Subject: Walking robot for our research labs

We study robots that work in rooms built for people. We want a full-size humanoid robot that walks on two legs, 120 a year, for ourselves and partner universities. Our control software drives 27 axes (six in each leg, seven in each arm, one at the waist), so please keep to that.

It should stand between 1.6 and 2.0 m tall, to suit our benches and doors, and be no wider than 600 mm with its arms hanging, to walk between the benches. On each wrist it must carry 7 kg, up to 400 mm in front of the shoulder, for three minutes at a time, also while it stands on one foot. Keep the robot under 85 kg: our gantry is rated for 100 kg and lifts it with its load. It hangs there between runs.

Our chargers suit lithium packs of 57.6 V nominal. We need an hour of unloaded walking on a charge, and one person must be able to change the batteries without tools or touching anything live. It works in dry rooms at room temperature. It must stop from a button on its body and from a radio handset.

Our grippers have four M5 threads on a 31.5 mm circle. Until one is fitted, a plain closed hand for pushing will do. We already use a lidar of 65 x 65 x 60 mm (four M3 threads on 48 x 36 mm) and a depth camera of 90 x 25 x 25 mm (two M3 threads 45 mm apart). Both go in the head.

We hope to pay no more than 100,000 euros each. A machining shop with a small assembly hall will build it. There is 15,000 euros for moulds and dies in all, and the shop's tumbler takes pieces up to 300 mm long.

**Design reasoning**

**What one foot has to carry**

The hard case is the loaded robot on one foot. I set the robot at 70 kg; with 7 kg on each wrist that makes 84 kg. The legs are 865 mm from hip centre to sole: 400 of thigh, 400 of shin, 65 of ankle and foot. With 923 mm above the hips the robot stands 1788 mm, inside the height band.

The hips are 163 mm off the middle, so on one leg the hip roll axis holds 84 x 9.81 x 0.163 = 134 N m. At the ankle, balance can run out to the toe, 172 mm ahead of the axis: 84 x 9.81 x 0.172 = 142 N m. Sideways the sole's edge is 44 mm out, which asks 36 N m. A knee with the thigh level on one leg sees at most 84 x 9.81 x 0.4 = 330 N m.

An arm held straight out puts 7 x 9.81 x 0.61 = 42 N m on the shoulder, plus about 15 for the arm itself. Drawn in to 400 mm, the 57 N m becomes about 37.

**Three drives for 27 axes**

The price pulls toward one drive size for everything. The large drive weighs about 1.9 kg, and 27 of them would add some 22 kg to the robot and take it past 85. A size for each axis would leave every drawing with a tiny batch. I settle on three: nine large (107 mm round), twelve medium (72 mm) and six small (52 mm). That makes 1080, 1440 and 720 drives a year from one set of drawings.

Each has a frameless motor, two planetary stages, a crossed-roller output bearing and a hollow shaft. Housings are turned and milled from 6061, flanges and retainers from 7075.

The large motor gives 4.5 N m for five minutes. Through 25:1 at 93% that is 105 N m, too little for hip roll. So that axis gets its own 36:1 gears in the same housing, and has 151 N m against the 134. Hip pitch keeps 25:1: both loaded arms ask 74 N m of one hip. Waist and hip yaw stand upright and only turn inertia; they may use 220 N m. The medium drive gives 1.3 x 36 x 0.93 = 43.5 N m for five minutes, which covers the shoulder's 37 and the elbow's smaller lever. The small one gives 10 N m; wrist pitch needs 7 x 9.81 x 0.074 = 5 for a load at the hand flange.

**A knee and an ankle without motors in them**

A large drive on the knee axis is the simple layout, but the hip then swings 1.9 kg at 400 mm. At 160 mm below the hip the same drive has about a sixth of that inertia. So it lies in the thigh and works the shin by two equal 35 mm cranks and a link.

The price is force. At the straight end the link stands 21.4 degrees from the crank, and the 360 N m peak pulls 360 / (0.035 x sin 21.4) = 28 kN. The link is 42CrMo4 steel, 15 mm thick; the 4 mm of metal on each side of its eyes takes about 230 MPa on average against 750 of yield; the notch at the bore and fatigue are still to be worked out. If the crank overhung its drive, that pull would sit 26 mm from the output bearing. I close the crank with a second cheek that turns on a journal in the thigh cover, and two thirds of the force goes there. Thigh, cover and crank are milled 7075.

For the ankle, one medium drive on each axis fails: its 120 N m peak is short of 142. Two drives in the calf, both working on both axes through rods, give 2 x 75 = 150 N m in pitch and up to 70 in roll. The ankle rods need ball ends that tilt 25 degrees, which are made to order.

**Getting between the benches**

An elbow drive bolted on the outside of the upper arm would push each forearm 63 mm further out and make the robot about 653 mm wide. I sink the drive across the end of the upper arm, with the forearm's ear on its outer face. The shoulder pitch drives reach into the torso's upper corners. The width comes to about 527 mm.

**Power, wires and stops**

Two walking legs take about 4 A each, or 460 W, and the computers 60 W more. One 432 Wh pack would last some 50 minutes; two give about 1.7 hours. They slide in from the sides on printed rails and latch, and a pinch of the finger wells with each hand frees them. The full rail is 67.2 V, so the dock's power blades are shrouded, and a polycarbonate partition closes the battery bay off from the power board.

Wires run through the hollow joints, one chain for each limb, with a tie or rubber grip after most of them to keep twist off the plugs. No drive has a brake, so the waist, hip pitch, ankle, shoulder pitch, shoulder yaw and wrist roll meet solid stops 3 degrees past their ranges (1 at the ankle), before a wire is wrung or a rod is bent. The knee has one at its straight end and the shoulder roll one inward; the other axes end where the links meet. No stop keeps a hanging hand off the thigh: in the pose drawn, 12 degrees of wrist yaw would drive the right one into it, so the controller has to keep the limbs off each other. The angles of arm, waist and leg at which they meet still have to be worked out for it; the model has only each axis's own range and the spread that takes a leg past the pelvis. The stop button and the handset's receiver sit in series on two channels, which open the drives' supply.

**What the shop and the tooling money allow**

Castings for the limbs would eat the tooling money many times over. The links are milled from solid, with pocket corners that suit long cutters. Flat walls and covers are laser cut. A dozen covers, lids, rails, head pieces and hands are printed in PA12 powder, which needs no mould. The one mould goes to the foot shell: it is symmetrical, so one cavity serves both feet, and with drafted walls it opens in two plates. Thighs, shins and torso frames are too long for the tumbler, so the mill breaks their edges. The shoulder cradle, hip cradle and side frame each serve both sides by a half turn.

**Putting it together**

Drives are built and closed on the bench where their leads allow. The yaw drives are clamped into the pelvis, then the torso's base goes on the waist drive. The hips follow, then the thighs. Each shin is built on its right half, with pins, foot and rods; the left half slides on. The halves' pin seats are reamed together, so they stay a pair. The arms are built outward from the shoulder, and each cable is threaded as its joint goes on. For service, lids at hip, shoulder and elbow open the wiring, and the front plate opens the computers.

**Check against the brief**

- 27 axes, divided as asked: met.
- Height 1.6 to 2.0 m: met, 1788 mm.
- Width 600 mm: met, about 527 mm over the forearms with the elbows bent and the hands ahead of the hips. Arms hung straight must spread about 4 degrees to clear the hips, which makes about 585 mm.
- Under 85 kg: met at 70 kg as specified. My tally by links runs nearer 74, so the first robot must be weighed.
- 7 kg a wrist at 400 mm for three minutes: met for a load held close to the hand flange, with 37 N m of 43.5 at the shoulder, from a cold start. With the arm straight out, 57 N m is beyond the rating and holds only briefly. The wrist's 10 N m also wants the load's centre within about 65 mm of the hand flange.
- On one foot with the load: not yet shown. The hip takes 134 of 151 N m (141 if the robot weighs 74 kg), on an unweighed robot and from a cold winding. Before release it must be weighed, and the time worked out that the drives need to cool after a walk or a hold. For the three minutes the knee must stay nearly straight and the balance near the ankle: they hold 105 and 87 N m that long. The toe's edge asks 142 N m (148 at 74 kg) of the 150 that the ankle gives for a second only.
- An hour's walking: to be tested.
- Dry rooms at room temperature: no seals needed; the computers' cooling has to be measured.
- 57.6 V, and batteries changed by hand: met, once the arm on that side is swung out of the pack's way. Both hands are then on the latches, so the drives must hold the arm, on the other pack.
- Nothing live within reach: not yet met. The dock's shrouds (4.8 mm) and the partition's gaps (10 mm) keep out a 12 mm test finger, but the 16 mm cable hole in the waist drive's cap, over a live board, needs a closer bush.
- Stop on body and handset: missed. The button and the handset's receiver both cut the drives' supply, and the handset itself is still to be chosen. But without brakes the robot sinks when it stops, so it needs the gantry near. It could come down on whoever pressed the button, so before release the stop must be changed to lower robot and loads to the floor under power before a safety timer opens the drives' supply; from a crouch, the limp hips would still let the torso topple. The way down has to be worked out first: with the ankle bent 51 degrees and the knee 125, the deepest squat on flat feet leaves the hips 65 + 400 x cos 51 + 400 x cos 74 = 427 mm up, so the rest must go over the knees or hands. The time that this takes sets the timer. The robot then moves a while longer; that delay, and getting down from mid-stride, have to be tested on the gantry.
- Hanging from the gantry: met, on two M10 eyes in the top plate, rated 230 kg each; 74 + 14 = 88 kg hangs from a gantry rated for 100. The slings need a spreader beam to clear the head.
- Gripper, lidar and camera: met, with holes on 31.5, 48 x 36 and 45 mm. The hand flange has the four-screw circle, but no centring spigot. The closed hand is drawn; how hard it can push isn't known yet.
- 15,000 euros of tooling: one two-plate mould; not costed.
- 100,000 euros: not costed, nor are the shop's hours for 120 a year. Three drive sizes, cut plates, printed covers and shared pieces serve it; gears and motors made to order work against it.

The weak spots are mine to watch. The knee motor's peak asks 126 kPa of shear in its air gap, which is optimistic and may call for a longer stack. Its gear flanks are estimated at 1470 MPa of the 1500 they endure, with the load shared evenly, as are the shoulder's and elbow's. A planet with 4% more than its share uses that up, so the planets must be widened or the peaks lowered. A long, fully loaded walk would overheat the hip roll drives after roughly half an hour. Their drivers hold the windings under 130 C by cutting the torque, and on one leg that hip would give way. So the controller reads the winding sensors: at 115 C it puts both feet down under the hips, where the roll axes hold next to nothing, and stands there until the winding is back at 90 C. If five minutes at rated torque warm a winding from 20 to 130 C, the last 15 K leave 15 x 300 / 110 = 41 s for that step. All three need a test bench. The model does not yet have that step at 115 C, nor the lowering under power at a stop: its stop still opens the drives' supply at once.

design.py (build123d, millimetres) builds the pieces and their assembly, and ends with product, the parts list, where each made piece names the folder of its shop programs. Its other words: bodies: what moves as one, the first standing still; joins: how the copies of a body hold; joints: a tree, each at 0 in the pose drawn; loops: pins that close a linkage; couples: gears, screws, belts and cables; order: each copy with the way it comes from, and how far; show: about six seconds of the product at work; yearly: how many are made in a year; spec: the ratings, loads, sizes and flows of such a product; drives: what moves each axis; tools: tool points with their payload; balances: it walks, flies, swims or balances; harnesses: wires and cables with their ends, holds and runs, cut to length; tolerances: datums, sizes and fits that matter, by piece. Part 1 of 5:

FILE: design.py
"""Full-size bipedal humanoid robot with 27 driven axes.

Each link is drawn for the left side in a frame of its own: x outward, y backward, z up.
A drive is drawn with its output face on z = 0, its case toward -z and its cable port toward +x.
"""
import functools
import itertools
import math
from collections import defaultdict
from dataclasses import dataclass
from typing import NamedTuple

from build123d import *


X, Y, Z = Vector(1, 0, 0), Vector(0, 1, 0), Vector(0, 0, 1)


def sin(degrees):
    return math.sin(math.radians(degrees))


def cos(degrees):
    return math.cos(math.radians(degrees))


def polar(radius, angle, centre=(0, 0)):
    return centre[0] + radius * cos(angle), centre[1] + radius * sin(angle)


class Screws(NamedTuple):
    """A set of like screws. seats: under the heads; way: from head to tip; grip: from there to the thread's mouth."""
    d: float
    length: float
    grip: float
    way: Vector
    seats: list
    head: str = "Cap"


# ---------------------------------------------------------------- axes
HIP_YAW_X, HIP_X = 87.5, 163
THIGH, SHIN, ANKLE_DROP, SOLE_DROP = 400, 400, 20, 45
SHOULDER_AT, SHOULDER_RISE = (148, 0, 586.5), 15
SHOULDER_OUT, SHOULDER_DOWN = 62, 6
ARM_YAW_DROP, ELBOW_DROP, ELBOW_FORWARD = 145.5, 182, 6
FOREARM, FOREARM_BACK, WRIST_PITCH_DROP, WRIST_YAW_DROP, HAND_DROP = 121, 11, 87, 20, 54
RANGES = {  # from straight legs and hanging, straight arms
    "waist": (-135, 135), "hip yaw": (-25, 25), "hip pitch": (-180, 143), "hip roll": (-25, 180), "knee": (-7, 125),
    "ankle pitch": (-51, 30), "ankle roll": (-15, 15), "shoulder pitch": (-180, 90), "shoulder roll": (-22, 195),
    "shoulder yaw": (-152, 172), "elbow": (-144, 92), "wrist roll": (-172, 158), "wrist pitch": (-27, 27), "wrist yaw": (-73, 73)}
# The controller keeps the limbs off each other: beyond -130 and 120 of hip pitch, the leg must be spread, up to 25, to pass the pelvis.
# No drive has a brake, so each axis runs against a stop a little beyond its range, before a wire is wrung or a link or rod is bent.
STOP_MARGIN, ANKLE_STOP_MARGIN = 3, 1  # degrees
STOPS = {kind: (low - margin, high + margin) for kind, (low, high) in RANGES.items() for margin in [ANKLE_STOP_MARGIN if "ankle" in kind else STOP_MARGIN]}
STOP_PLAY, STOP_CORNER = 0.4, 1.6  # round a stop's lug in its rebate; the rebate's corners
POSE = {
    "waist": -22,
    "left hip yaw": 9, "left hip pitch": -11, "left knee": 25, "left ankle pitch": -14,
    "right hip yaw": 4, "right hip pitch": -14, "right knee": 25, "right ankle pitch": -11,
    "left shoulder pitch": 4, "left shoulder roll": 2, "left shoulder yaw": 25, "left elbow": -10,
    "right shoulder pitch": 7, "right shoulder roll": 4, "right elbow": -14}

# ---------------------------------------------------------------- fasteners and fits
# Blackened screws are class 12.9. All screws in metal, and the drives' retainers, go in with medium thread locker.
PITCH = {2.5: 0.45, 3: 0.5, 4: 0.7, 5: 0.8, 6: 1, 8: 1.25, 10: 1.5}
CLEARANCE = {2.5: 2.9, 3: 3.4, 4: 4.5, 5: 5.5, 6: 6.6, 10: 11}
HEADS = {  # diameter, height, key: ISO 4762 and ISO 7380
    "Cap": {2.5: (4.5, 2.5, 2), 3: (5.5, 3, 2.5), 4: (7, 4, 3), 5: (8.5, 5, 4), 6: (10, 6, 5)},
    "Button": {3: (5.7, 1.65, 2), 4: (7.6, 2.2, 2.5), 6: (10.5, 3.3, 4), 8: (14, 4.4, 5)}}
TIE_MOUNT, GRIP, GRIP_SLOT_R = (10, 3), (2, 8.5, 6), 4.2  # a cable grip is squeezed into a slot
PRESS, PIN_PRESS, SLIP, RUNNING, LEAD_IN, CLAMP_GAP = 0.04, 0.025, 0.05, 0.03, 0.4, 0.5
DOWEL_PLAY = 0.1  # of a drive's dowels in its links: the bore or the pilot centres it, and they only take torque
BOND, FINE_BOND = 0.06, 0.03  # play of seats that take retaining compound; the fine one where they must run true


# ---------------------------------------------------------------- drives: all inner sizes
class Gears(NamedTuple):
    """Two like planetary stages in one ring gear: the module, and the teeth of the suns and of the ring."""
    module: float
    sun: int
    ring: int

    @property
    def sun_d(self):
        return self.module * self.sun

    @property
    def sun_tips_d(self):
        return self.module * (self.sun + 2 + 2 * SUN_SHIFT)

    @property
    def ring_d(self):
        return self.module * self.ring

    @property
    def ring_roots_d(self):
        return self.module * (self.ring + 2.5)

    @property
    def ratio(self):
        return (1 + self.ring // self.sun) ** 2


@dataclass(frozen=True)
class Drive:
    name: str
    d: float  # housing
    length: float  # from the output face to the cap's back
    shoulder: float  # to the housing's back
    floor: float  # to the motor room's floor
    gear_end: float  # to the reducer's back
    cap_d: float
    roller: tuple  # crossed-roller bearing: bore, outside, width
    ball: tuple  # rotor bearing: bore, outside, width, number
    ring_d: float
    gears: Gears
    faces: tuple  # width of the planets: output stage, first stage
    planet_pin: float
    carrier: tuple  # the output carrier: its plate's thickness, and the radius of its three driving pins
    lip: float  # the flange's shoulder behind the output bearing
    motor: tuple  # stator, stack, rotor, rotor bore
    torque: tuple  # of the motor: rated, peak
    tube: tuple  # outside, bore
    pilot: float
    bolt_circle: float
    bolt: tuple  # output screws: size, length, grip
    carrier_bolt: tuple
    dowel: float
    port: tuple  # the cable port's two sides, in line with the inlet's plugs
    phase_r: float  # the stator's pins
    phase_pin: float
    bridge: tuple  # radius of the transistors' row; length and width of the gap pad under it
    mouths: tuple  # radii of the mouths of the board's two sockets: in, onward
    amps: float  # what its bus carries without end
    grams: tuple  # crossed-roller bearing, reducer, stator, rotor, ball bearing


# Each stage has four planets, and teeth of 25 degrees. With the joint at its peak torque, the output stage's roots and flanks take, in MPa:
# knee 550 and 1470, hip roll 460 and 1160, shoulder and elbow 550 and 1470, wrist 430 and 1300; case-hardened, they endure 650 and 1500.
PRESSURE_ANGLE, SUN_SHIFT, PLANET_ANGLES = 25, 0.3, range(45, 360, 90)
GEAR_GAP, FIRST_CARRIER_T, BACK_PLATE_T, RING_SKIN, RING_PIN_DEPTH, SUN_PLAY, TUBE_PLAY = 0.2, 1.5, 0.5, 0.85, 2.5, 0.3, 0.5
LARGE = Drive("Large", 107, 74, 61, 56, 33, 88, (80, 96, 8), (20, 32, 7, 6804), 95.5, Gears(0.75, 28, 112), (10, 4), 12, (4, 28), 2, (94, 16, 70, 62), (4.5, 15.5),
              (14, 12.4), 24, 60, (6, 16, 5), (5, 10), 5, (-15, 8), 37.5, 2.5, (27.5, 35, 9), (28.5, 23), 12, (110, 660, 400, 90, 18))
MEDIUM = Drive("Medium", 72, 63, 51.5, 47, 28, 57, (50, 66, 8), (15, 24, 5, 6802), 65.5, Gears(0.5, 24, 120), (7.6, 2), 7, (4, 18), 1.5, (61, 14, 46, 41), (1.3, 3.6),
               (8, 7), 18, 38, (4, 12, 4), (3, 10), 3, (-7, 7), 23.5, 1.6, (17, 24, 6), (21.5, 12.7), 6, (80, 250, 150, 38, 7))
SMALL = Drive("Small", 52, 52, 41.5, 37, 22, 51.6, (35, 46, 5), (10, 15, 4, 6700), 45, Gears(0.35, 24, 120), (5, 1.8), 5, (3, 12.5), 1.2, (44, 10, 30, 26), (0.3, 0.9),
              (5.7, 5), 13, 26, (3, 8, 2.5), (2.5, 8), 2.5, (-7, 7), 19, 1.3, (13.5, 22, 5), (16, 13), 2.5, (25, 95, 68, 14, 2))
# On one leg the hip roll holds 118 N m, and 140 with both hands loaded: 79 and 94 N m RMS in a slow walk. It is geared 36:1, and so gives 90 without end.
HIP_ROLL_GEARS = Gears(0.5, 36, 180)
WINDINGS = {"Large": 5500, "Hip roll": 7900, "Knee": 3400, "Medium": 6900, "Slow": 3100, "Small": 10700}  # rpm; the joints' peak torques then take 110, 110, 110, 52, 23 and 20 A
# A motor gives its peak for a second, its rated torque for five minutes, and 60% of that without end. Its driver holds the winding under 130 C.
NOSE, ROLLER_TOP = 1.5, 6  # the housing's rim and the output bearing, behind the output face
RETAINER_PITCH, RETAINER_THREAD, PILOT_HEIGHT, PIN_DEPTH, SUN_STUB, SUN_DOG = 0.75, 3, 1.5, 4, 2.5, 4
LOCK_RING_TOP, LOCK_RING_NIP, LOCK_RING_SLOT, THREAD_RELIEF = 0.3, 0.3, (4.5, 1.2), (1.5, 0.55)  # slot and relief: width, depth
STATOR_LEDGE, PIN_COLLAR, COLLAR_PLAY = 1, 1.3, 0.1  # the stack's shoulder; what the insulating collars add to the stator's pins, and their play in the housing
COLLAR_DROP = 0.7  # the collars end so far behind the stack, clear of the rotor's rim
TUBE_END, MAGNET_T, GUIDE_T, GUIDE_R = 0.1, 1.8, 1.2, 1  # the cable tube ends so far in the board's hole, behind the cable guide
BOARD, LEAD_ROOM, CAP_WALL, CAP_ROOF, CAP_BOSS = 1.6, 2.8, 1.5, 1.2, 7
CODE_DISC_GAP, CODE_DISC_T = 2.1, 0.3  # from the board to the rotor's code disc; its thickness
CAP_ANGLES, CARRIER_ANGLES, BOLT_ANGLES, PHASE_ANGLES = (60, 180, 300), (0, 120, 240), range(30, 360, 60), (101, 120, 139)
THERMISTOR_ANGLES, THERMISTOR_PIN = (31, 39), 0.6  # the leads of the sensor in the winding
SECOND_PORT = 215  # the small cap's onward port
OUT_ANGLE, DATA_SOCKET = 110, 11  # on the board: where the onward socket lies, and how far beside a power socket its data socket

# ---------------------------------------------------------------- pelvis: z from the hip centres
PELVIS_BOTTOM, PELVIS_TOP, PELVIS_END, YAW_FACE = 84, 160, 100, 78
PELVIS_SIDE = [(66, PELVIS_BOTTOM, 3), (66, 132, 22), (42, PELVIS_TOP, 8)]
PELVIS_FRONT = [(PELVIS_END, 70), (PELVIS_END, 131, 6), (62, PELVIS_TOP + 1)]
PELVIS_POCKET, PELVIS_CEILING = [(56, -57, 7), (32, -24, 30), (32, 24, 30), (56, 57, 7)], 134
PELVIS_CLAMP_Z, PELVIS_CLAMP_BEVEL, PELVIS_MARKS_Z = (86, 124), 4, 103
PELVIS_CLAMP_SCREWS = Screws(5, 20, 10, -X, [(PELVIS_END + 10, y, z) for y in (-59.5, 59.5) for z in (96, 114)])
BELLY, BELLY_T = [(46, -65, 4), (46, -52, 4), (27, -24, 30), (27, 24, 30), (46, 52, 4), (46, 65, 4)], 3
BELLY_SCREWS = Screws(3, 8, BELLY_T, Z, [(x, y, PELVIS_BOTTOM - BELLY_T) for x in (-30, 30) for y in (-61, 61)], "Button")
REST_PIN = (6, 55)
REST_PIN_SCREWS = Screws(3, 8, BELLY_T, -Z, [(x, 29, PELVIS_BOTTOM) for x in (-9, 9)], "Button")
WAIST_STOP_PIN, WAIST_STOP_R, WAIST_STOP_SEAT, WAIST_STOP_BOSS = (10, 40), 59, 16, 22  # behind the waist drive
WAIST_OUT = Plane((0, 0, PELVIS_TOP), (*polar(1, 60), 0), -Z)
YAW_CASE = Plane((HIP_YAW_X, 0, YAW_FACE), -X, -Z)

# ---------------------------------------------------------------- hip
PITCH_FACE, ROLL_FACE = 9.5, -22
YAW_OUT = Plane((0, 0, YAW_FACE), -X, -Z)
PITCH_CASE = Plane((PITCH_FACE, 0, 0), Z, X)
HIP_RING_X, HIP_RING_R, HIP_LUG = (-27, 7), 61, 65
BRACKET_SIDE = [(HIP_LUG, CLAMP_GAP), (HIP_LUG, 29, 50), (35, 57, 11), (49, 72, 2), (49, YAW_FACE)]
BRACKET_FRONT = [(7, -1), (7, 72, 16), (50, 72), (50, 80), (-68, 80), (-68, 45), (-52.5, 45), (-52.5, 54), (-27, 54), (-27, -1)]
BRACKET_PLAN = [(0, 0, 48), (-51, 0, 16)]
BRACKET_SCREWS = Screws(5, 20, 10, Z, [(x, y, CLAMP_GAP - 10) for x in (-18, -2) for y in (-59.5, 59.5)])
CRADLE_FOOT, CRADLE_Y = HIP_YAW_X + PITCH_FACE - HIP_X, (-18, 36)
PITCH_OUT = Plane((CRADLE_FOOT, 0, 0), Y, X)
ROLL_CASE = Plane((0, ROLL_FACE, 0), -X, -Y)
CRADLE_FRONT = [(-CLAMP_GAP, HIP_LUG), (-28, HIP_LUG, 45), (-56, 40, 12), (CRADLE_FOOT, 40)]
CRADLE_TAIL, HIP_STOP_PIN, HIP_STOP_SEAT = (13, 62.5, 3), (6, 24), 15  # the cradle's tail, with its half width, reach and corner, meets a pin in the bracket
HIP_STOP_AT = polar(59, 180 + sum(RANGES["hip pitch"]) / 2)
CRADLE_SCREWS = Screws(5, 20, 10, -X, [(10 - CLAMP_GAP, y, z) for y in (-6, 24) for z in (-59.5, 59.5)])
BRACKET_TIE, CRADLE_TIE = ((-41, 0, 72), -Z, X), ((CRADLE_FOOT + 2.5, 28, 0), X, Y)

# ---------------------------------------------------------------- thigh: rows are z, x0, x1, y0, y1, fullness in front and behind
THIGH_ROWS = [(-440, -49, 49, -38, 30, 4, 5), (-370, -49, 49, -46, 34, 4, 5), (-290, -50, 49, -55, 47, 3.5, 5), (-230, -53, 49, -60, 59, 3.5, 6),
              (-170, -55, 49, -62, 67, 3.5, 6), (-120, -55, 49, -61, 67, 3.5, 6), (-75, -55, 50, -54, 67, 4, 6), (-30, -56, 54, -48, 67, 6, 6), (50, -56, 56, -48, 67, 6, 6)]
THIGH_FRONT = [(42, -445), (45, -240, 2000), (45, 55)]
THIGH_EAR = [(90, -450), (44, -20, 200), (44, 44, 43.9), (-44, 44, 43.9), (-44, -20, 43.9), (-15, -47, 20), (-15, -82, 20), (-90, -135, 40), (-90, -450)]
THIGH_SIDE = [(-70, 55), (ROLL_FACE, 55), (ROLL_FACE, -70, 10), (72, -104), (72, -200), (41, -290, 100), (38, -330, 100), (30, -385, 30), (30, -430, 29.9), (-24, -430, 29.9), (-52, -368, 30), (-70, -300)]
THIGH_ROOM = [(-34, -101, 11), (36, -101, 12), (61, -142, 30), (61, -182, 40), (50, -228, 20), (32, -248, 20), (20, -325, 9), (20, -340, 3), (60, -340),
              (60, -445), (-60, -445), (-60, -372.5), (-40.5, -372.5), (-46, -290, 100), (-49, -215, 100), (-49, -138, 30)]
KNEE_STOP = [(3, -370), (16, -356), (30, -340, 9), (60, -340), (60, -300), (26, -300), (20, -325, 30), (3, -353)]  # on the room's floor, for the shin's head
THIGH_RECESS = [(-41, -219, 9), (43, -219, 9), (14, -320, 9), (-38, -320, 9)]
THIGH_SPLIT, THIGH_COVER_TOP, THIGH_FLOOR, THIGH_SKIN = 30, -98, 40, 45
ROLL_OUT = Plane((0, ROLL_FACE, 0), -Z, -Y)
HIP_LID_D, HIP_LID_Y, HIP_WELL_D, HIP_WELL_Y = 74, -45, 62, -33
HIP_LID_SCREWS = Screws(3, 6, 1.2, Y, [(x, HIP_LID_Y - 1.2, z) for x, z in (polar(33, 90), polar(33, 210), polar(33, 330))], "Button")
KNEE_DRIVE, KNEE_FACE, KNEE_BOSS_R, KNEE_BOSS_X, KNEE_DUCT_X = (6, -160), 2, 55.5, -68, -71
KNEE_SEAT_X, KNEE_SEAT_END = KNEE_FACE - ROLLER_TOP, -219  # the bore holds the case up to its output bearing
KNEE_CASE = Plane((KNEE_FACE, *KNEE_DRIVE), -Z, X)
THIGH_SCREWS = Screws(5, 16, 6, -X, [(THIGH_SPLIT + 6, y, z) for y, z in ((-43, -106), (53, -113), (39, -258), (29, -322))])
THIGH_TIES = {"top": ((16, 8, -101), -Z, Y), "back": ((16, 61, -163), -Y), "floor": ((-THIGH_SPLIT, -8, -322), X)}
KNEE_PLUG = (-23.5, -8, -284)  # where the shin's lead parts from the thigh's
THIGH_DOWELS = [(59, -124), (33, -285)]
THIGH_VENTS = [[(y, -255 + k * length / 2, 2.6) for k in (1, -1)] for y, length in ((-26, 22), (-18, 30), (-10, 34), (-2, 34), (6, 30), (14, 22))]
# The peak torque puts 23 kN on the link in a full squat, and 28 kN at the straight end: 118 MPa in its bushes, 18.8 kN on the thigh cover's journal and 9.4 kN on the drive's bearing.
# The cover then takes 110 MPa in its skin and 260 in the journal's fillet; at rated torque, 75 at most.
KNEE_BUSH, LINK_BUSH, CRANK_BUSH, ANKLE_BUSH = (20, 23, 10), (16, 18, 15), (30, 34, 10), (10, 12, 10)  # ISO 3547
KNEE_CRANK, KNEE_CRANK_ANGLE, KNEE_LINK_X, KNEE_LINK_JOG = 35, 117, 16, 2
KNEE_LINK, KNEE_EYE_R, KNEE_LINK_T = math.hypot(KNEE_DRIVE[0], THIGH + KNEE_DRIVE[1]), 13, LINK_BUSH[2]
KNEE_LINK_NECK, KNEE_LINK_BELLY = (9, 38), (12, 78)  # width, and distance from each eye
CRANK_DISC, CRANK_SLOT, CRANK_CHEEK, CRANK_DOWEL, LINK_PIN_END = 8, KNEE_LINK_T + 1, CRANK_BUSH[2], (8, 20), 14
CRANK_CHEEK_PLAN = [(-23, 27, 22), (48, 11, 12), (46, -20, 14), (-4, -43, 9), (-23, -14, 22)]
CRANK_STUB, STUB_FILLET, CRANK_ROOM_R, CRANK_ROOM_X = 25, 2, 49.5, KNEE_FACE + CRANK_DISC + CRANK_SLOT + CRANK_CHEEK + 0.4  # in the thigh cover
SPACERS = {"Link spacer": (LINK_BUSH[0], 20), "Knee sleeve": (KNEE_BUSH[0], 28)}

# ---------------------------------------------------------------- shin
SHIN_ROWS = [(-420, -40, 40, -16, 16, 4, 4), (-385, -40, 40, -18, 19, 4, 4), (-320, -42, 42, -31, 35, 3.5, 4), (-262, -48, 48, -44, 49, 3.5, 4),
             (-205, -52, 52, -51, 60, 3.5, 4), (-140, -52, 52, -51, 66, 3.5, 4), (-90, -51, 51, -48, 64, 3.5, 4), (-40, -46, 46, -44, 56, 4, 4), (50, -46, 46, -40, 50, 4, 4)]
SHIN_FRONT = [(32, -425), (34, -322, 200), (46, -232, 120), (46, -102, 80), (38, -45, 80), (38, 55)]
SHIN_SIDE = [(-14, -414, 13.9), (14, -414, 13.9), (17, -385, 20), (75, -330), (75, -110), (22, -61, 12), (22, 14, 20), (-10, 50, 11), (-34, 34, 11),
             (-36, -45, 200), (-42, -130, 300), (-42, -228, 150), (-30, -290, 100), (-26, -330, 100), (-17, -385, 20)]
SHIN_FORK = [(80, -115), (-12, -31, 4), (-26, -31, 18), (-50, 12), (-50, 60), (80, 60)]  # where the thigh's cheeks sweep
SHIN_HEAD_X = (24, 29)
SHIN_ROOM = [(-60, -85), (36, -84, 12), (58, -108, 15), (58, -160, 40), (51, -222), (85, -222), (85, -286), (0, -286, 6), (0, -258, 6), (-60, -252)]
SHIN_WEB = (-4, 0, -375)  # front, back, lower end
SHIN_FLOORS, ROD_FLOORS = [(-430, 26), (-334, 29), (-316, 31.5)], [(-430, 26), (-362, 29), (-352, 30.5), (-328, 31.5), (-316, 32.5), (-296, 34)]  # lowest z and depth, before and behind the web
SHIN_CRANK_ROOMS = {  # by side: the depth and outline of the rooms for the rod and for its pin
    1: [(38.5, [(28, -104, 6), (46, -104, 6), (57, -116, 6), (57, -160, 20), (51, -215, 6), (51, -262, 6), (28, -262, 6)]),
        (42, [(-60, -88), (37, -88, 12), (53, -110, 15), (53, -163, 8), (-60, -163)])],
    -1: [(38.5, [(4, -170, 6), (36, -170, 6), (36, -270, 6), (4, -270, 6)]), (42, [(-60, -170), (34, -170, 8), (34, -238, 8), (-60, -238)])]}
SHIN_PINS = {"Knee pin": ((0, 0), KNEE_BUSH[0]), "Link pin": (polar(KNEE_CRANK, KNEE_CRANK_ANGLE), LINK_PIN_END), "Ankle pitch pin": ((0, -SHIN), ANKLE_BUSH[0])}  # place and seat
SHIN_SCREWS = Screws(5, 30, 18, -X, [(18, y, z) for y, z in ((-6, -62), (16, -73), (-18, -277), (-8, -350))])
SHIN_CHANNEL, SHIN_TIE, ANKLE_PILOT = (6, -17), (-6, -25, -76), 3  # the knee lead's way under the guard: half width and floor
FUSE_HOLDER, FUSE_AT = (24, 18, 11), (-31.5, -29, -156)  # under the guard
ROD_ACCESS, ROD_ACCESS_D = (23, -206), 18  # a driver's way to the lower crank's pin
GUARD_FRONT = [(22, -287, 4), (36, -235, 120), (42, -125, 150), (28, -40, 60), (28, -8, 3)]
GUARD_SCREWS = [Screws(3, 10, 4.5, Y, [(x, y, z) for x in (-12, 12)], "Button") for y, z in ((-41.5, -56), (-40, -263))]
ANKLE_DRIVES, ANKLE_FACE = {1: (14, -130), -1: (-9, -205)}, 17  # by the side that the output faces
ANKLE_CASES = {1: Plane((ANKLE_FACE, *ANKLE_DRIVES[1]), -Y, X), -1: Plane((-ANKLE_FACE, *ANKLE_DRIVES[-1]), (0, *polar(1, 120)), -X)}
ANKLE_CRANK, ANKLE_CRANK_T, HEEL_ANGLE, HEEL_POST, HEEL_BOSS = 32, 8, 10, 8, 9
ANKLE_RODS, ROD_D, ROD_THREAD = {1: 271, -1: 196}, 8, 14  # between ball centres
BALL_D, BALL_WIDTH, BALL_BORE, BALL_BOSS, EYE_D, EYE_WIDTH, EYE_REACH, EYE_SHANK = 15.9, 12, 8, 13, 21, 5, 30, 9
CROSS_R, CROSS_X, CROSS_Y = 11, 21.5, 15
CROSS_HEEL, CROSS_KEEL, KEEL_RIB = 8, 29, (10, 8, 11)  # half width of the top's rear corner; the keel's depth; thickness, length and height of the ribs beside it
SHIN_STOP = (9, -378, -368)  # the wedge at the web's end that the cross's top meets: its back, and where that begins and ends

# ---------------------------------------------------------------- foot: rows are y, half width, top
FOOT_ROWS = [(-176, 52, -25, 5), (-125, 50, -16, 4), (-75, 46, -1, 3), (-35, 44, 14, 2.6), (5, 44, 22, 2.6), (40, 44, 27, 2.6), (62, 44, 8, 2.8), (84, 44, -24, 4)]
FOOT_PLAN = [(34, -172, 16), (44, -125, 120), (36, -20, 300), (39, 45, 100), (32, 80, 22)]
FOOT_PLATE_PLAN = [(30, -168, 13), (39, -125, 120), (31, -20, 300), (34, 45, 100), (28, 76, 19)]
SOLE_T, FOOT_PLATE_T, FOOT_LUG, SHELL, DRAFT = 6, 7, 7, 2.5, 1.5
SHELL_FILLET = 1.5  # inside, where the instep meets the side wall
FOOT_RIM = SOLE_T - SOLE_DROP + 0.3
FOOT_PANEL, FOOT_DIMPLES = [(0, -62, 11), (0, -108, 11)], (-46, -124)
FOOT_NOTCH = [(-40, 40), (-20, -4, 10), (18, -4, 10), (30, 40)]
FOOT_SCREWS = Screws(3, 8, 3.5, Z, [(x, y, SOLE_T + 3.5 - SOLE_DROP) for x, y in ((-18, -148), (18, -148), (-16, 68), (16, 68))])

# ---------------------------------------------------------------- torso: z from the hip centres
TORSO_X, TORSO_Y, TORSO_CORNER, TORSO_BOTTOM, BASE_TOP, FRAME_TOP, TORSO_TOP = 100, 75, 10, 178, 240, 627, 633
WAIST_CASE = Plane((0, 0, PELVIS_TOP), -Y, -Z)
BASE_DECK, FRAME_X, RECESS_X, RECESS_Z, WALL_X, WALL_T = 228, 80, 86, 524, 90, 3
BASE_SCREWS = Screws(6, 25, 12, Z, [(x, y, BASE_TOP - 12) for x in (-89, 89) for y in (-62, 62)])
WALL_SCREWS = {way: Screws(4, 10, WALL_T, -Y * way, [(x, TORSO_Y * way, z) for x in (-84.5, 84.5) for z in (268, 380, 492, 604)], "Button") for way in (1, -1)}
TOP_SCREWS = Screws(5, 16, TORSO_TOP - FRAME_TOP, -Z, [(x, y, TORSO_TOP) for x in (-91, 91) for y in (-63, 63)])
BATTERY_X, BATTERY_Y, BATTERY_Z, BATTERY_GRIPS = 13, 51.5, (246, 518), (296, 349, 430, 485)
BAY_X, BAY_Z, BAY_FRONT, PLATE_T = 78, (250, TORSO_TOP), -103, 2
PLATE_SCREWS = Screws(3, 8, PLATE_T, Y, [(x, BAY_FRONT - PLATE_T, 258 + 92 * k) for x in (-70, 0, 70) for k in range(5 if x else 1)], "Button")
BAY_SCREWS = Screws(3, 8, WALL_T, -Y, [(x, WALL_T - TORSO_Y, z) for x in (-70, 70) for z in (258, 442, 534)], "Button")
FANS, FAN_SIDE, FAN_T, FAN_PITCH = [(-34, 280), (34, 280)], 50, 10, 40
FAN_SCREWS = Screws(3, 8, PLATE_T, Y, [(x + k * FAN_PITCH / 2, BAY_FRONT - PLATE_T, z - k * FAN_PITCH / 2) for x, z in FANS for k in (-1, 1)], "Button")
COMPUTER, COMPUTERS_Z = (116, 22, 96), (368, 506)
COMPUTER_SCREWS = Screws(3, 8, WALL_T, -Y, [(x, WALL_T, z) for x in (-50, 50) for z in (-38, 24)], "Button")
WALL_TIES = {"left leg upper": (22, 495), "left leg middle": (17, 400), "left leg lower": (12, 300), "waist upper": (0, 495), "waist middle": (0, 400), "waist lower": (0, 275),
             "right leg upper": (-22, 495), "right leg middle": (-17, 400), "right leg lower": (-12, 300), "user computer": (-38, 490)}
WALL_WINDOWS = [(-56, 56, 428, 450), (-56, 56, 612, 623)]
PARTITION_Z, PARTITION_T, PARTITION_GROOVE = 521, 3, (3.4, 2)  # the groove's height and depth
PARTITION_NOTCHES, FINGER_GAP = {-1: (-52, 34), 1: (-13, 13)}, 10  # for the wires, at the front and rear edge
POWER_BOARD, POWER_HOLES, STANDOFF = (146, 74), [(x, y) for x in (-68, 0, 68) for y in (-32, 32)], 6
POWER_PLANE = Plane((0, WALL_T + STANDOFF - TORSO_Y, 573), -X, Y)
BATTERY_VOLTS, BRANCHES = 57.6, {"left arm": 5, "left leg": LARGE.amps, "waist": LARGE.amps, "right leg": LARGE.amps, "right arm": 5}  # time-lag fuses, amps
POWER_SOCKETS = {  # J1, J2 and so on
    "battery": (6, -22), "left arm": (-65, -20), "left leg": (-35, -20), "left leg bus": (-44, -22), "waist": (-12, -20), "waist bus": (-21, -22),
    "right leg": (27, -20), "right leg bus": (41, -22), "right arm": (56, -20), "motion computer": (-48, 30), "usb": (-33, 30),
    "stop": (-12, 30), "lidar": (14, 30), "user computer": (46, 30), "battery bus": (20, -32)}
DOCK_Y, DOCK_TOP, DOCK_BLADES = (28, 69), 298, (262, 276)
DOCK_SIGNALS, SIGNAL_BLADE = (286, 292), (4, 1, 5)  # the packs' CAN pair: shorter, so that it mates last
BLADE_Y, BLADE, SHROUD = 38, (10, 1.6, 8), (14, 4.8, 10.5, 1.3)  # width, height and length of a blade, and inside its shroud, with the wall
LATCH_T, LATCH_W, LATCH_BARB, LATCH_ROOT, LATCH_TRAVEL = 3, 20, 2, 44, 5
GRIP_WELL = (28, 26, 14)  # width, height, depth
DOCK_SCREWS = Screws(4, 12, 4, -Z, [(x, 62, BASE_DECK + 4) for x in (-19, 19)])
RAIL_X, RAIL_Y, RAIL_FOOT, RAIL_TOP = (35, 77), (36, 51), 12, BATTERY_Z[0] - 0.2
RAIL_SCREWS = Screws(4, 12, 5, -Z, [(RAIL_X[0] + RAIL_FOOT / 2, y, BASE_DECK + 5) for y in (-45, 45)])
RECEIVER, RECEIVER_Y = (44, 24, 12), 60  # on the top plate, behind the neck
RECEIVER_SCREWS = Screws(3, 10, TORSO_TOP - FRAME_TOP, Z, [(x, RECEIVER_Y, FRAME_TOP) for x in (-15, 15)], "Button")
SERVICE_PORTS, SERVICE_AT = (44, 22, 24), (0, 18)  # Ethernet and USB, under the neck's arch
SERVICE_SCREWS = Screws(3, 10, TORSO_TOP - FRAME_TOP, Z, [(x, SERVICE_AT[1], FRAME_TOP) for x in (-27, 27)], "Button")
STOP_Z, STOP_HOLE, REAR_VENTS_Z = 596, 22.3, range(514, 563, 12)  # IEC 60947-5-1 panel hole
EYE_X, EYE_BOLT = 69, (10, 17, 25, 8, 45, 25)  # DIN 580 M10: thread, length, collar, its height, ring outside and inside

# ---------------------------------------------------------------- neck and head: head rows are y, half width, chin, crown
NECK_TOP, NECK_Y = 730, -26
NECK_ROWS = [(TORSO_TOP - 4, -56, 56, -58, 56, 4, 4), (680, -48, 48, -58, 41, 3.4, 3.4), (NECK_TOP + 4, -30, 30, -57, 5, 2.4, 2.4)]
NECK_FRONT_ARCH = [(36, TORSO_TOP - 5), (19, 716, 12)]
NECK_SIDE_ARCH = [(-38, TORSO_TOP - 5), (-38, 708, 11), (-4, 708, 11), (36, TORSO_TOP - 5)]
NECK_SCREWS = Screws(5, 16, TORSO_TOP - FRAME_TOP, Z, [(x, y, FRAME_TOP) for x in (-40, 40) for y in (-44, 39)])
HEAD_SCREWS = Screws(4, 16, 8, -Z, [(x, NECK_Y + y, NECK_TOP + 8) for x in (-15, 15) for y in (-15, 15)])
HEAD_ROWS, HEAD_WIDEST = [(-113, 57, 728, 868), (-102, 63, 719, 887), (-75, 66, 716, 911), (-25, 66, 718, 923), (16, 54, 745, 913), (38, 36, 790, 893), (50, 16, 820, 868)], 835
HEAD_GAP = [(80, 868), (-72, 851, 16), (-80, 736, 14), (6, 761, 8), (6, 700), (80, 700)]
HEAD_CHIN = [(-114, 845), (-108, 780, 300), (-96, 710), (-130, 710), (-130, 845)]
FACE_WINDOW, FACE_GROOVE = [(17, 731, 16), (46, 768, 70), (55, 842, 8)], [[(18, 729, 16), (48, 767, 70), (56.5, 835), (49, 846), (40, 870)], [(20, 724, 18), (53, 765, 74), (62, 835), (57, 870)]]
FACE_BEVEL, FACE_PLANE = 2.5, Plane((0, -107, 786), X, (0, -cos(6), -sin(6)))  # the window's rim, and the plane that it leans in
CHEEK_CLIP, CHEEK_CLIP_BORES = (55, -82, 801), {1: 3, -1: 3.5}  # for the camera's cable and the lidar's
JAW_WAY = ((30, -80, 741), (12, -50, 750))  # a cable's trough from the face's groove toward the neck
CROWN_Z, JAW_BACK, JAW_PLAN = 868, -77, [(0, NECK_Y, 31), (0, -95, 45)]
BROW_POCKETS = [(858, [(36, -55), (60, -55), (60, -36), (36, -36)]), (861.5, [(36, -24), (59, -24), (55, -2), (36, -2)]), (864, [(36, 0), (54, 0), (45, 20), (8, 20), (8, 3), (30, 3)])]
CROWN_SCREWS = Screws(3, 8, 3.5, Z, [(x, y, CROWN_Z - 3.5) for x, y in ((-50, -30), (50, -30), (0, 29))])
LIDAR, LIDAR_DOME, LIDAR_AT = (65, 65, 38), 22, (0, -33, 886)
LIDAR_SCREWS = Screws(3, 8, 3.5, -Z, [(x, y, 3.5) for x in (-24, 24) for y in (-18, 18)])
CAMERA, CAMERA_DIP = (90, 25, 25), 51
CAMERA_PLANE = Plane((0, -84, 866), X, (0, -cos(CAMERA_DIP), -sin(CAMERA_DIP)))  # its back
CAMERA_SCREWS = Screws(3, 6, 3, Z, [(x, 0, -3) for x in (-22.5, 22.5)], "Button")

# ---------------------------------------------------------------- shoulder
SHOULDER_CASE = Plane(SHOULDER_AT, Y, (cos(SHOULDER_RISE), 0, sin(SHOULDER_RISE)))
MOUNT_Z = SHOULDER_AT[2] - (SHOULDER_AT[0] - RECESS_X) * sin(SHOULDER_RISE) / cos(SHOULDER_RISE)
MOUNT_D, MOUNT_SQUARE, MOUNT_STEP, MOUNT_RIM = 82, 86, 38, 7
MOUNT_SCREWS = Screws(5, 16, RECESS_X - FRAME_X, X, [(FRAME_X, y, MOUNT_Z + z) for y in (-32, 32) for z in (-31, 34)])
SHOULDER_OUT_PLANE = Plane((-SHOULDER_OUT, 0, SHOULDER_DOWN), -Z, X)
SHOULDER_STOP_PIN, SHOULDER_STOP_OUT, MOUNT_LUG_TOP = (8, 28), 6, 8.5  # a pin under the cradle's neck meets a lug behind the mount
SHOULDER_STOP_AT = SHOULDER_OUT_PLANE.from_local_coords((MOUNT_D / 2 - SHOULDER_STOP_PIN[1], 0, SHOULDER_STOP_OUT))
DRUM_R, DRUM_LUG, DRUM_Y, ARM_ROLL_FACE = 43, 45, 31, -34
DRUM_FRONT = [(-CLAMP_GAP, DRUM_LUG), (-18, DRUM_LUG, 35), (-38, 34, 15), (-SHOULDER_OUT, 34), (-SHOULDER_OUT, -22), (-42, -22, 11), (-24, -DRUM_LUG, 32), (-CLAMP_GAP, -DRUM_LUG)]
DRUM_NECK = [(0, -1), (27, -1), (27, 12, 11), (66, 42), (66, 70), (0, 70)]
DRUM_SCREWS = Screws(4, 16, 8, -X, [(8 - CLAMP_GAP, y, z) for y in (-20, 20) for z in (-40.5, 40.5)])
CRADLE_GRIP = (-40.7, 11, 1.5)
DOME_PLANE = Plane((0, DRUM_Y, 0), X, Y)
DOME_SCREWS = Screws(3, 6, 2, -Z, [(*polar((DRUM_R + MEDIUM.d / 2) / 2, a), 2) for a in (-50, 50)], "Button")
ARM_ROLL_CASE = Plane((0, ARM_ROLL_FACE, 0), -X, -Y)
ARM_ROLL_OUT = Plane((0, ARM_ROLL_FACE, 0), -Z, -Y)
SHOULDER_ROWS = [(-148, -41, 41, -41, 41, 2, 2), (-130, -43, 43, -46, 43, 2, 2), (-95, -43, 43, -54, 43, 2.3, 2), (-60, -43, 43, -56, 43, 2.8, 2), (-15, -50, 50, -56, 43, 4, 2), (46, -52, 52, -55, 43, 4, 2)]
SHOULDER_EAR = [(80, -155), (80, -110, 20), (33, -48, 25), (41, -14, 40.9), (41, 41, 40.9)]
BARREL_TOP, BARREL_BOTTOM, BARREL_MARKS = -68, NOSE - ARM_YAW_DROP, [(x, 42, -126) for x in (-18, 18)]
BARREL_FACET_Y = -30  # behind this, the barrel's inner corner is cut off to pass the mount
ARM_YAW_CASE, ARM_YAW_BOLTS = Plane((0, 0, -ARM_YAW_DROP), -Y, -Z), BOLT_ANGLES[1:5]
KEYHOLE_D, KEYHOLE_W, KEYHOLE_WELL, KEYHOLE_WAY = 58, 24, 44, 12
SHOULDER_LID_Y, SHOULDER_LID_END = -50, -104
SHOULDER_TIE = ((0, ARM_ROLL_FACE - 6, -68), -Y)
SHOULDER_LID_SCREWS = Screws(3, 6, 1.2, Y, [(0, SHOULDER_LID_Y - 1.2, z) for z in (25, -99)], "Button")

# ---------------------------------------------------------------- upper arm and forearm
ARM_YAW_OUT = Plane((0, 0, 0), -X, -Z)
UPPER_ARM_ROWS = [(-228, -33.5, 32, -62, 50, 5, 5), (-175, -33.5, 32, -62, 48, 5, 5), (-135, -33.5, 32, -38, 38, 3.6, 3.2), (-100, -33, 32, -29, 36, 2.8, 2.6),
                  (-40, -38, 38, -38, 38, 2.1, 2.1), (4, -39, 39, -39, 39, 2, 2)]
ARM_BAND_D, ARM_BAND_T = 78, 8.5
HUB_LUG = (ARM_BAND_D / 2 - 0.1, 12, 7.5)  # the yaw stop, on the band's inner side: outer radius, width and height
ARM_TENON = (5, 17, 25, -42)  # its faces, half width and end
UPPER_ARM_SIDE = [(-50, -ARM_BAND_T), (-50, -50), (-26, -141, 22), (-47, -163, 40.9), (-47, -223, 40.9), (35, -223, 40.9), (35, -150, 200), (50, -60), (50, -ARM_BAND_T)]
UPPER_ARM_ROOM, UPPER_ARM_SPLIT, UPPER_ARM_FLOOR = [(-17, -43, 6), (-13, -140, 6), (19, -140, 6), (17, -43, 6)], -22, 21
ARM_TENON_SCREWS = Screws(5, 20, ARM_TENON[1] - ARM_TENON[0], X, [(ARM_TENON[0], y, z) for y in (-18, 18) for z in (-15, -35)])
ELBOW_FACE = 33
ELBOW_CASE = Plane((ELBOW_FACE, -ELBOW_FORWARD, -ELBOW_DROP), Z, X)
ARM_COVER_SCREWS = Screws(3, 8, 2.5, X, [(UPPER_ARM_SPLIT - 2.5, y, z) for y, z in ((-22, -54), (23, -54), (-18.5, -105), (24, -125))], "Button")
ELBOW_RIM_AT, ELBOW_RIM_BOSS = polar(34, 120), 10
ELBOW_RIM_SCREW = Screws(3, 6, 2.8, Z, [(*ELBOW_RIM_AT, UPPER_ARM_SPLIT - 2.8 - ELBOW_FACE)], "Button")
ELBOW_OUT = Plane((ELBOW_FACE, 0, 0), -Z, X)
FOREARM_ROWS = [(-124, -31, 31, -20, 42, 2.1, 2.1), (-100, -31, 36, -20.5, 42.5, 2.2, 2.2), (-75, -31, 47, -22, 43, 2.6, 2.6), (-45, -31, 53, -31, 44, 3, 3),
                (-10, -31, 54, -48, 48, 4, 4), (44, -31, 53, -50, 50, 4, 4)]
FOREARM_EAR = [(-70, -130), (-39, -16, 60), (-39, 39, 38.9), (39, 39, 38.9), (39, -16, 60), (85, -130)]
FOREARM_SCOOP = [(60, 60), (60, -46), (12, -46, 20), (-10, -60, 30), (-32.5, -92), (-60, -92), (-60, 60)]
ELBOW_LID_X, ELBOW_LID_END = 48, -56
ELBOW_LID_SCREWS = Screws(3, 6, 1.2, -X, [(ELBOW_LID_X + 1.2, 0, 25), (ELBOW_LID_X + 1.2, -6, -50)], "Button")
FOREARM_TIE = ((ELBOW_FACE + 6, 0, -27), X)
FOREARM_WAY = (Vector(48.5, 0.5, -32), Vector(22, 13, -82))  # a drilled cable way
WRIST_ROLL_CASE = Plane((0, FOREARM_BACK, -FOREARM), X, -Z)

# ---------------------------------------------------------------- wrist and hand
WRIST_ROLL_OUT = Plane((0, 0, 0), -X, -Z)
WRIST_X, WRIST_CHEEK_T, WRIST_DRIVE_Z, WRIST_FACE, WRIST_CRANK, WRIST_CRANK_T, WRIST_LINK_T = 32, 5, -38, 20.5, 18, 6, 5
WRIST_BUSH, WRIST_PIN_SEAT, WRIST_LINK_SEAT, WRIST_EYE_R = (6, 8, WRIST_CHEEK_T), (8, 8), 7, 5.2
WRIST_GRIP = (-14, 0, -6)
WRIST_LUG, WRIST_LUG_FOOT = (29, 7.5, 5.5), (12, 20, 30, 12)  # the roll stop, behind the housing: outer radius, width and height; its foot's width, front, back and depth
WRIST_SIDE = [(12, -66.5, 6), (32, -58, 4), (32, -14, 4), (24, 0, 2)]
WRIST_CHEEK = [(7, -96, 8), (20, -68, 20), (32, -58, 5), (32, -14, 5), (26, -4, 5)]
WRIST_PITCH_CASE = Plane((WRIST_FACE, 0, WRIST_DRIVE_Z), Z, X)
CHEEK_SCREWS = Screws(3, 8, 2.5, -X, [(WRIST_X + 2.5, y * k, z) for k in (-1, 1) for y, z in ((22, -12), (26.5, -54))], "Button")
YOKE_X, YOKE_Y, WRIST_YAW_FACE = 31.5, 24.5, -26
YOKE_FRONT = [(YOKE_X, -51.5, 31.4), (YOKE_X, 9, 5)]
WRIST_YAW_CASE = Plane((0, WRIST_YAW_FACE, -WRIST_YAW_DROP), Z, -Y)
WRIST_YAW_OUT = Plane((0, WRIST_YAW_FACE, 0), Z, -Y)
HAND_PLATE_T, HAND_FLANGE_T, HAND_FLANGE_D, HAND_MARKS = 7, 8, 54, [(x, -48) for x in (-9, 9)]
HAND_SCREWS = Screws(5, 16, HAND_FLANGE_T, -Z, [(*polar(31.5 / 2, a), HAND_FLANGE_T - HAND_DROP) for a in range(45, 360, 90)])  # ISO 9409-1-31.5-4-M5 circle
PALM_ROWS = [(-112, 2, 27, -40, 40, 3.5, 3.5), (-95, -12, 29, -43, 43, 3.2, 3.2), (-60, -25, 29, -41, 41, 2.6, 2.6), (-22, -24, 25, -29, 29, 2.2, 2.2), (0, -27, 27, -27, 27, 2, 2)]
FINGER, FINGER_W = [(14, -102, 12), (10, -150, 11.5), (-16, -163, 10.5), (-27, -138, 9)], 18.5  # x, z and radius of each knuckle
FINGERS = [(-29, 3), (-9.7, 0), (9.7, 2), (29, 9)]  # y, and how much shorter
THUMB = [(-8, -24, -48, 15), (-20, -42, -86, 12), (-24, -40, -116, 9.5)]

# ---------------------------------------------------------------- pivot pins
# Each, save the bonded crank journal, is pressed in by one short seat. The rest is ground under size, to run in stock bushes and to slide into the piece that closes the fork.
PINS = {  # the bore, then diameter and length of each step
    "Knee pin": (10, (KNEE_BUSH[0] - RUNNING, 10.5), (KNEE_BUSH[0] + PRESS, 5), (KNEE_BUSH[0] - RUNNING, 63.5)),
    "Link pin": (0, (LINK_PIN_END + PRESS, 5), (LINK_BUSH[0] - RUNNING, 2 * SHIN_HEAD_X[0] - 0.2), (LINK_PIN_END - RUNNING, 5.2)),
    "Crank pin": (0, (LINK_PIN_END + PRESS, CRANK_DISC - 0.3), (LINK_BUSH[0] - RUNNING, CRANK_SLOT - 0.2), (LINK_PIN_END - RUNNING, CRANK_CHEEK)),
    "Crank journal": (CRANK_STUB + FINE_BOND, (CRANK_BUSH[0] - RUNNING, CRANK_CHEEK)),
    "Ankle pitch pin": (0, (ANKLE_BUSH[0] + PRESS, 8), (ANKLE_BUSH[0] - RUNNING, 52)),
    "Ankle roll pin": (0, (ANKLE_BUSH[0] + PRESS, FOOT_LUG), (ANKLE_BUSH[0] - RUNNING, 38)),
    "Wrist pin": (0, (WRIST_PIN_SEAT[0] + PIN_PRESS, WRIST_PIN_SEAT[1]), (WRIST_BUSH[0] - RUNNING, 5.5)),
    "Wrist link pin": (0, (WRIST_LINK_SEAT + PIN_PRESS, WRIST_CRANK_T), (WRIST_BUSH[0] - RUNNING, 5.2))}


# ================================================================ sketches and features
def outline(corners):
    """A face from corners (u, v) or (u, v, radius)."""
    points, turns = [Vector(c[0], c[1]) for c in corners], []
    for k, corner in enumerate(corners):
        here = points[k]
        back, on = (points[k - 1] - here).normalized(), (points[(k + 1) % len(points)] - here).normalized()
        if len(corner) == 2:
            turns.append([here])
            continue
        half = math.acos(back.dot(on)) / 2
        run = corner[2] / math.tan(half)
        turns.append([here + back * run, here + (back + on).normalized() * (corner[2] / math.sin(half) - corner[2]), here + on * run])
    edges = []
    for turn, following in zip(turns, turns[1:] + turns[:1]):
        if len(turn) == 3:
            edges.append(Edge.make_three_point_arc(*turn))
        edges.append(Edge.make_line(turn[-1], following[0]))
    face = Face(Wire(edges))
    return face if face.normal_at().Z > 0 else outline(corners[::-1])


def both(half):
    """Corners of a shape that is symmetric in u, from those of its +u side."""
    return [*half, *[(-c[0], *c[1:]) for c in reversed(half)]]


def box(u0, u1, v0, v1, radius=None):
    return outline([(u, v, radius) if radius else (u, v) for u, v in ((u0, v0), (u1, v0), (u1, v1), (u0, v1))])


def centred(width, height, u=0, v=0, radius=None):
    return box(u - width / 2, u + width / 2, v - height / 2, v + height / 2, radius)


def disc(d, u=0, v=0):
    return Face(Wire.make_circle(d / 2, Plane((u, v, 0))))


def lever(a, b):
    """Two circles (u, v, radius) and their common tangents."""
    heading = math.degrees(math.atan2(b[1] - a[1], b[0] - a[0]))
    spread = math.degrees(math.acos((a[2] - b[2]) / math.dist(a[:2], b[:2])))
    tail = [polar(a[2], heading + t, a) for t in (spread, 180, -spread)]
    tip = [polar(b[2], heading + t, b) for t in (-spread, 0, spread)]
    return Face(Wire([Edge.make_three_point_arc(*tail), Edge.make_line(tail[2], tip[0]), Edge.make_three_point_arc(*tip), Edge.make_line(tip[2], tail[0])]))


def blended(sketch, radius):
    """The sketch with each sharp corner rounded."""
    face, sharp = sketch.faces()[0], []
    for vertex in face.vertices():
        ways = [e.tangent_at(t) for e in face.edges() for t in (0, 1) if (e.position_at(t) - Vector(vertex)).length < 1e-4]
        if ways[0].cross(ways[1]).length > 0.05:
            sharp.append(Vector(vertex) + Z / 2)
    block = Solid.extrude(face, Z)
    block = block.fillet(radius, [e for e in block.edges() if any((e.center() - p).length < 1e-3 for p in sharp)])
    return block.faces().sort_by(Axis.Z)[0]


def stop_block(inside, outside, width, first, last):
    """What is left of a ring when a lug of this width has swept it from the first angle to the last."""
    middle, far = (first + last) / 2 + 180, 3 * outside
    block = (disc(2 * outside) - disc(2 * inside)) & outline([(0, 0), polar(far, last), polar(far, middle), polar(far, first)])
    return block - [Rot(0, 0, angle) * box(0, far, -width / 2, width / 2) for angle in (first, last)]


def stop_lug(drive, lug, angle):
    """Stands on the link that a drive turns, close round the drive's case."""
    radius, width, height = lug
    plan = (disc(2 * radius) - disc(drive.d + 2 * STOP_PLAY)) & box(0, 2 * radius, -width / 2, width / 2)
    pad(Z, 0, height, Rot(0, 0, angle) * blended(plan, STOP_CORNER - STOP_PLAY))


def stop_rebate(drive, lug, face, first, last):
    """The lug's way, in the mouth of an upright drive's bore. face: the middle of the output face."""
    radius, width, height = lug
    way = disc(2 * (radius + STOP_PLAY)) - disc(drive.d - 4 * STOP_CORNER) - stop_block(drive.d / 2 - 3 * STOP_CORNER, 2 * radius, width, first, last)
    pocket(Plane(face), 0, height + STOP_PLAY, blended(way, STOP_CORNER))


def across(axis, at):
    """The sketch plane across an axis: (y, z) across X, (x, z) across Y, (x, y) across Z; or parallel to a plane."""
    if isinstance(axis, Plane):
        return axis.offset(at)
    return Plane.YZ.offset(at) if axis == X else Plane.XZ.offset(-at) if axis == Y else Plane.XY.offset(at)


def pad(axis, start, end, sketch, mode=Mode.ADD):
    way = axis.z_dir if isinstance(axis, Plane) else axis
    extrude(across(axis, min(start, end)) * sketch.faces()[0], amount=abs(end - start), dir=way, mode=mode)


def pocket(axis, start, end, sketch):
    pad(axis, start, end, sketch, Mode.SUBTRACT)


def trim(axis, start, end, sketch):
    pad(axis, start, end, sketch, Mode.INTERSECT)


def bevelled(axis, start, end, sketch, bevel, ends=(1,), mode=Mode.ADD):
    """An extrusion with a chamfer round its end (1), its start (0) or both."""
    block = Solid.extrude(across(axis, start) * sketch.faces()[0], axis * (end - start))
    caps = block.faces().sort_by(Axis((0, 0, 0), axis * (end - start)))
    add(block.chamfer(bevel, None, [e for k in ends for e in caps[-k].outer_wire().edges()]), mode=mode)


def turned(profile, on=Plane.XY, mode=Mode.ADD):
    """A revolve of corners (radius, z)."""
    revolve(on.location * (Plane.XZ * outline(profile)), Axis(on.origin, on.z_dir), mode=mode)


def ring(bore, outside, z0, z1, edge=0):
    corners = [(bore / 2, z0, 1, 1), (outside / 2, z0, -1, 1), (outside / 2, z1, -1, -1), (bore / 2, z1, 1, -1)]
    turned([p for r, z, u, v in corners for p in ([(r, z + v * edge), (r + u * edge, z)][::u * v] if edge else [(r, z)])])


def section(u0, u1, v0, v1, low, high, widest=None):
    """A superellipse in two halves. low, high: how full each is, from 2 (an ellipse) to 6 (nearly square)."""
    widest, halves = (v0 + v1) / 2 if widest is None else widest, []
    for way, reach, power in ((1, v1 - widest, high), (-1, v0 - widest, low)):
        points = []
        for angle in range(0, 181, 10):
            radius = (abs(cos(angle)) ** power + abs(sin(angle)) ** power) ** (-1 / power)
            points.append(Vector((u0 + u1) / 2 + way * (u1 - u0) / 2 * radius * cos(angle), widest + reach * radius * sin(angle)))
        rise = Y * reach * math.radians(10)
        halves.append(Edge.make_spline(points, [rise, -rise], parameters=list(range(len(points))), scale=False))
    return Wire(halves)


def even(rows, count=18):
    """Rows at even steps, on curves that pass through the given ones and never overshoot them."""
    steps = [math.hypot(b[0] - a[0], max(abs(v - u) for u, v in zip(a[1:5], b[1:5]))) for a, b in zip(rows, rows[1:])]
    rates = [[(v - u) / h for u, v in zip(a, b)] for a, b, h in zip(rows, rows[1:], steps)]
    slopes = [rates[0], *([2 * p * q / (p + q) if p * q > 0 else 0 for p, q in zip(a, b)] for a, b in zip(rates, rates[1:])), rates[-1]]
    for i in range(count):
        s, k = i * sum(steps) / (count - 1), 0
        while k < len(steps) - 1 and s > steps[k]:
            s, k = s - steps[k], k + 1
        t, h = s / steps[k], steps[k]
        yield [(1 + 2 * t) * (1 - t) ** 2 * a + t * (1 - t) ** 2 * h * p + t * t * (3 - 2 * t) * b + t * t * (t - 1) * h * q
               for a, b, p, q in zip(rows[k], rows[k + 1], slopes[k], slopes[k + 1])]


def flowing(rows, axis=Z):
    """A loft through sections across the axis."""
    return Solid.make_loft([across(axis, row[0]) * section(*row[1:]) for row in even(rows)])


class Hole(NamedTuple):
    """kind: through, blind, pointed (with a 118 degree drill's point), flat (a counterbore), ream or tap; the last two end blind unless open."""
    kind: str
    at: Vector
    way: Vector
    d: float
    depth: float
    open: bool = False


def drill(part, holes):
    """Cuts the holes, and keeps their list with the piece."""
    cutters = []
    for hole in holes:
        plane = Plane(hole.at, z_dir=hole.way)
        cutters.append(Solid.make_cylinder(hole.d / 2, hole.depth, plane))
        if hole.kind == "pointed":
            cutters.append(Solid.make_cone(hole.d / 2, 0, 0.3 * hole.d, plane.offset(hole.depth)))
        if hole.kind == "tap" and not hole.open:
            cutters.append(Solid.make_cylinder((hole.d - PITCH[hole.d]) / 2, 2 * PITCH[hole.d], plane.offset(hole.depth)))
        if hole.kind == "ream" and not hole.open:
            cutters.append(Solid.make_cylinder(round(hole.d - 0.2, 1) / 2, 0.6, plane.offset(hole.depth)))
    add(cutters, mode=Mode.SUBTRACT, clean=False)
    part.holes = getattr(part, "holes", []) + [hole._replace(at=Vector(hole.at)) for hole in holes]


def finished(part):
    shape = part.part
    shape.holes = getattr(part, "holes", [])
    return shape


def mirrored(left):
    with BuildPart() as part:
        add(mirror(left, Plane.YZ, mode=Mode.PRIVATE))
    part.holes = [h._replace(at=Vector(-h.at.X, h.at.Y, h.at.Z), way=Vector(-h.way.X, h.way.Y, h.way.Z)) for h in left.holes]
    return finished(part)


def clearance(screws, sunk=0):
    """Holes that the screws pass, with counterbores so deep."""
    head = math.ceil(HEADS[screws.head][screws.d][0] * 2 + 0.5) / 2
    return ([Hole("through", Vector(p), screws.way, CLEARANCE[screws.d], screws.grip) for p in screws.seats]
            + [Hole("flat", Vector(p) - screws.way * sunk, screws.way, head, sunk) for p in screws.seats if sunk])


def tapped(screws, through=None):
    depth = through or screws.length - screws.grip + 2 * PITCH[screws.d]
    return [Hole("tap", Vector(p) + screws.way * screws.grip, screws.way, screws.d, depth, bool(through)) for p in screws.seats]


def insert_holes(screws):
    return [Hole("blind", Vector(p) + screws.way * screws.grip, screws.way, screws.d + 1, screws.length - screws.grip + 1.5) for p in screws.seats]


def carried(screws, plane):
    """Screws given in a plane's own coordinates, in those of the link."""
    return screws._replace(way=plane.from_local_coords(screws.way) - plane.origin, seats=[plane.from_local_coords(Vector(p)) for p in screws.seats])


def half_turned(screws):
    return carried(screws, Plane((0, 0, 0), -X, Z))


# ================================================================ the drives' faces
def output_screws(drive, head="Cap"):
    d, length, grip = drive.bolt
    return Screws(d, length, grip, -Z, [(*polar(drive.bolt_circle / 2, a), grip) for a in BOLT_ANGLES], head)


def case_screws(drive, angles=BOLT_ANGLES):
    """Six screws into the housing's back; the small drive is held by four in its sides."""
    if drive is SMALL:
        return [Screws(3, 6, 3, -Y * k, [(0, k * (drive.d / 2 + 3), z) for z in (-16, -30)], "Button") for k in (1, -1)]
    d, length, grip, edge = (4, 12, 5, 3.25) if drive is LARGE else (3, 10, 3.5, 3)
    return [Screws(d, length, grip, Z, [(*polar(drive.d / 2 - edge, a), -drive.shoulder - grip) for a in angles])]


def case_dowels(drive):
    """Three dowels between the case screws take the reaction torque, at 190 MPa of shear in the knee: diameter, length in the housing, length in the link, places."""
    screws = case_screws(drive)[0]
    inside, outside = (5.5, 4.5) if drive is LARGE else (4.5, 3.5)
    return screws.d, inside, outside, [Vector(*polar(math.hypot(*screws.seats[0][:2]), a), -drive.shoulder) for a in CAP_ANGLES if drive is not SMALL]


def board_d(drive):
    return drive.cap_d - 2 * CAP_WALL - 1


def cap_screws(drive):
    return Screws(2.5, 10, 6.5, Z, [(*polar((board_d(drive) - CAP_BOSS) / 2, a), -drive.shoulder - 6.5) for a in CAP_ANGLES])


def gear_top(drive):
    return -ROLLER_TOP - drive.roller[2]


def carrier_top(drive):
    return gear_top(drive) - drive.lip + drive.carrier[0]


def carrier_d(drive):
    return 2 * drive.carrier[1] + drive.planet_pin + 1


def lock_thread_d(drive):
    return drive.roller[0] - 2


def roller_split(drive):
    return (drive.roller[0] + drive.roller[1]) / 2 + 1


def stator_pins(drive):
    """Angle and diameter of the three phases' pins and the thermistor's two."""
    return [(a, drive.phase_pin) for a in PHASE_ANGLES] + [(a, THERMISTOR_PIN) for a in THERMISTOR_ANGLES]


def code_track_r(drive):
    return drive.ball[0] / 2 + 3.4


def carrier_screws(drive):
    d, length = drive.carrier_bolt
    grip = -carrier_top(drive) - PIN_DEPTH - d - 0.5
    return Screws(d, length, grip, -Z, [(*polar(drive.carrier[1], a), -d - 0.5) for a in CARRIER_ANGLES])


def ring_pin(drive, gears=None, keyed=False):
    """The cross pin that backs up the ring gear's bond: its diameter, its length and its outer end.

    It ends in the rim behind the lightly loaded first stage, well short of the tooth roots. The small ring's rim is too thin for that, and takes it in a fork on its back.
    """
    if drive is SMALL:
        return 2, 5, Vector(0.2 - drive.d / 2, 0, -drive.gear_end - 1.4)
    d, length = (6, 12 if keyed else 6) if drive is LARGE else (4, 10 if keyed else 4)
    floor = max((gears or drive.gears).ring_roots_d / 2 + RING_SKIN, drive.ring_d / 2 - RING_PIN_DEPTH)
    return d, length, Vector(-floor - length, 0, d / 2 + RING_SKIN - drive.gear_end)
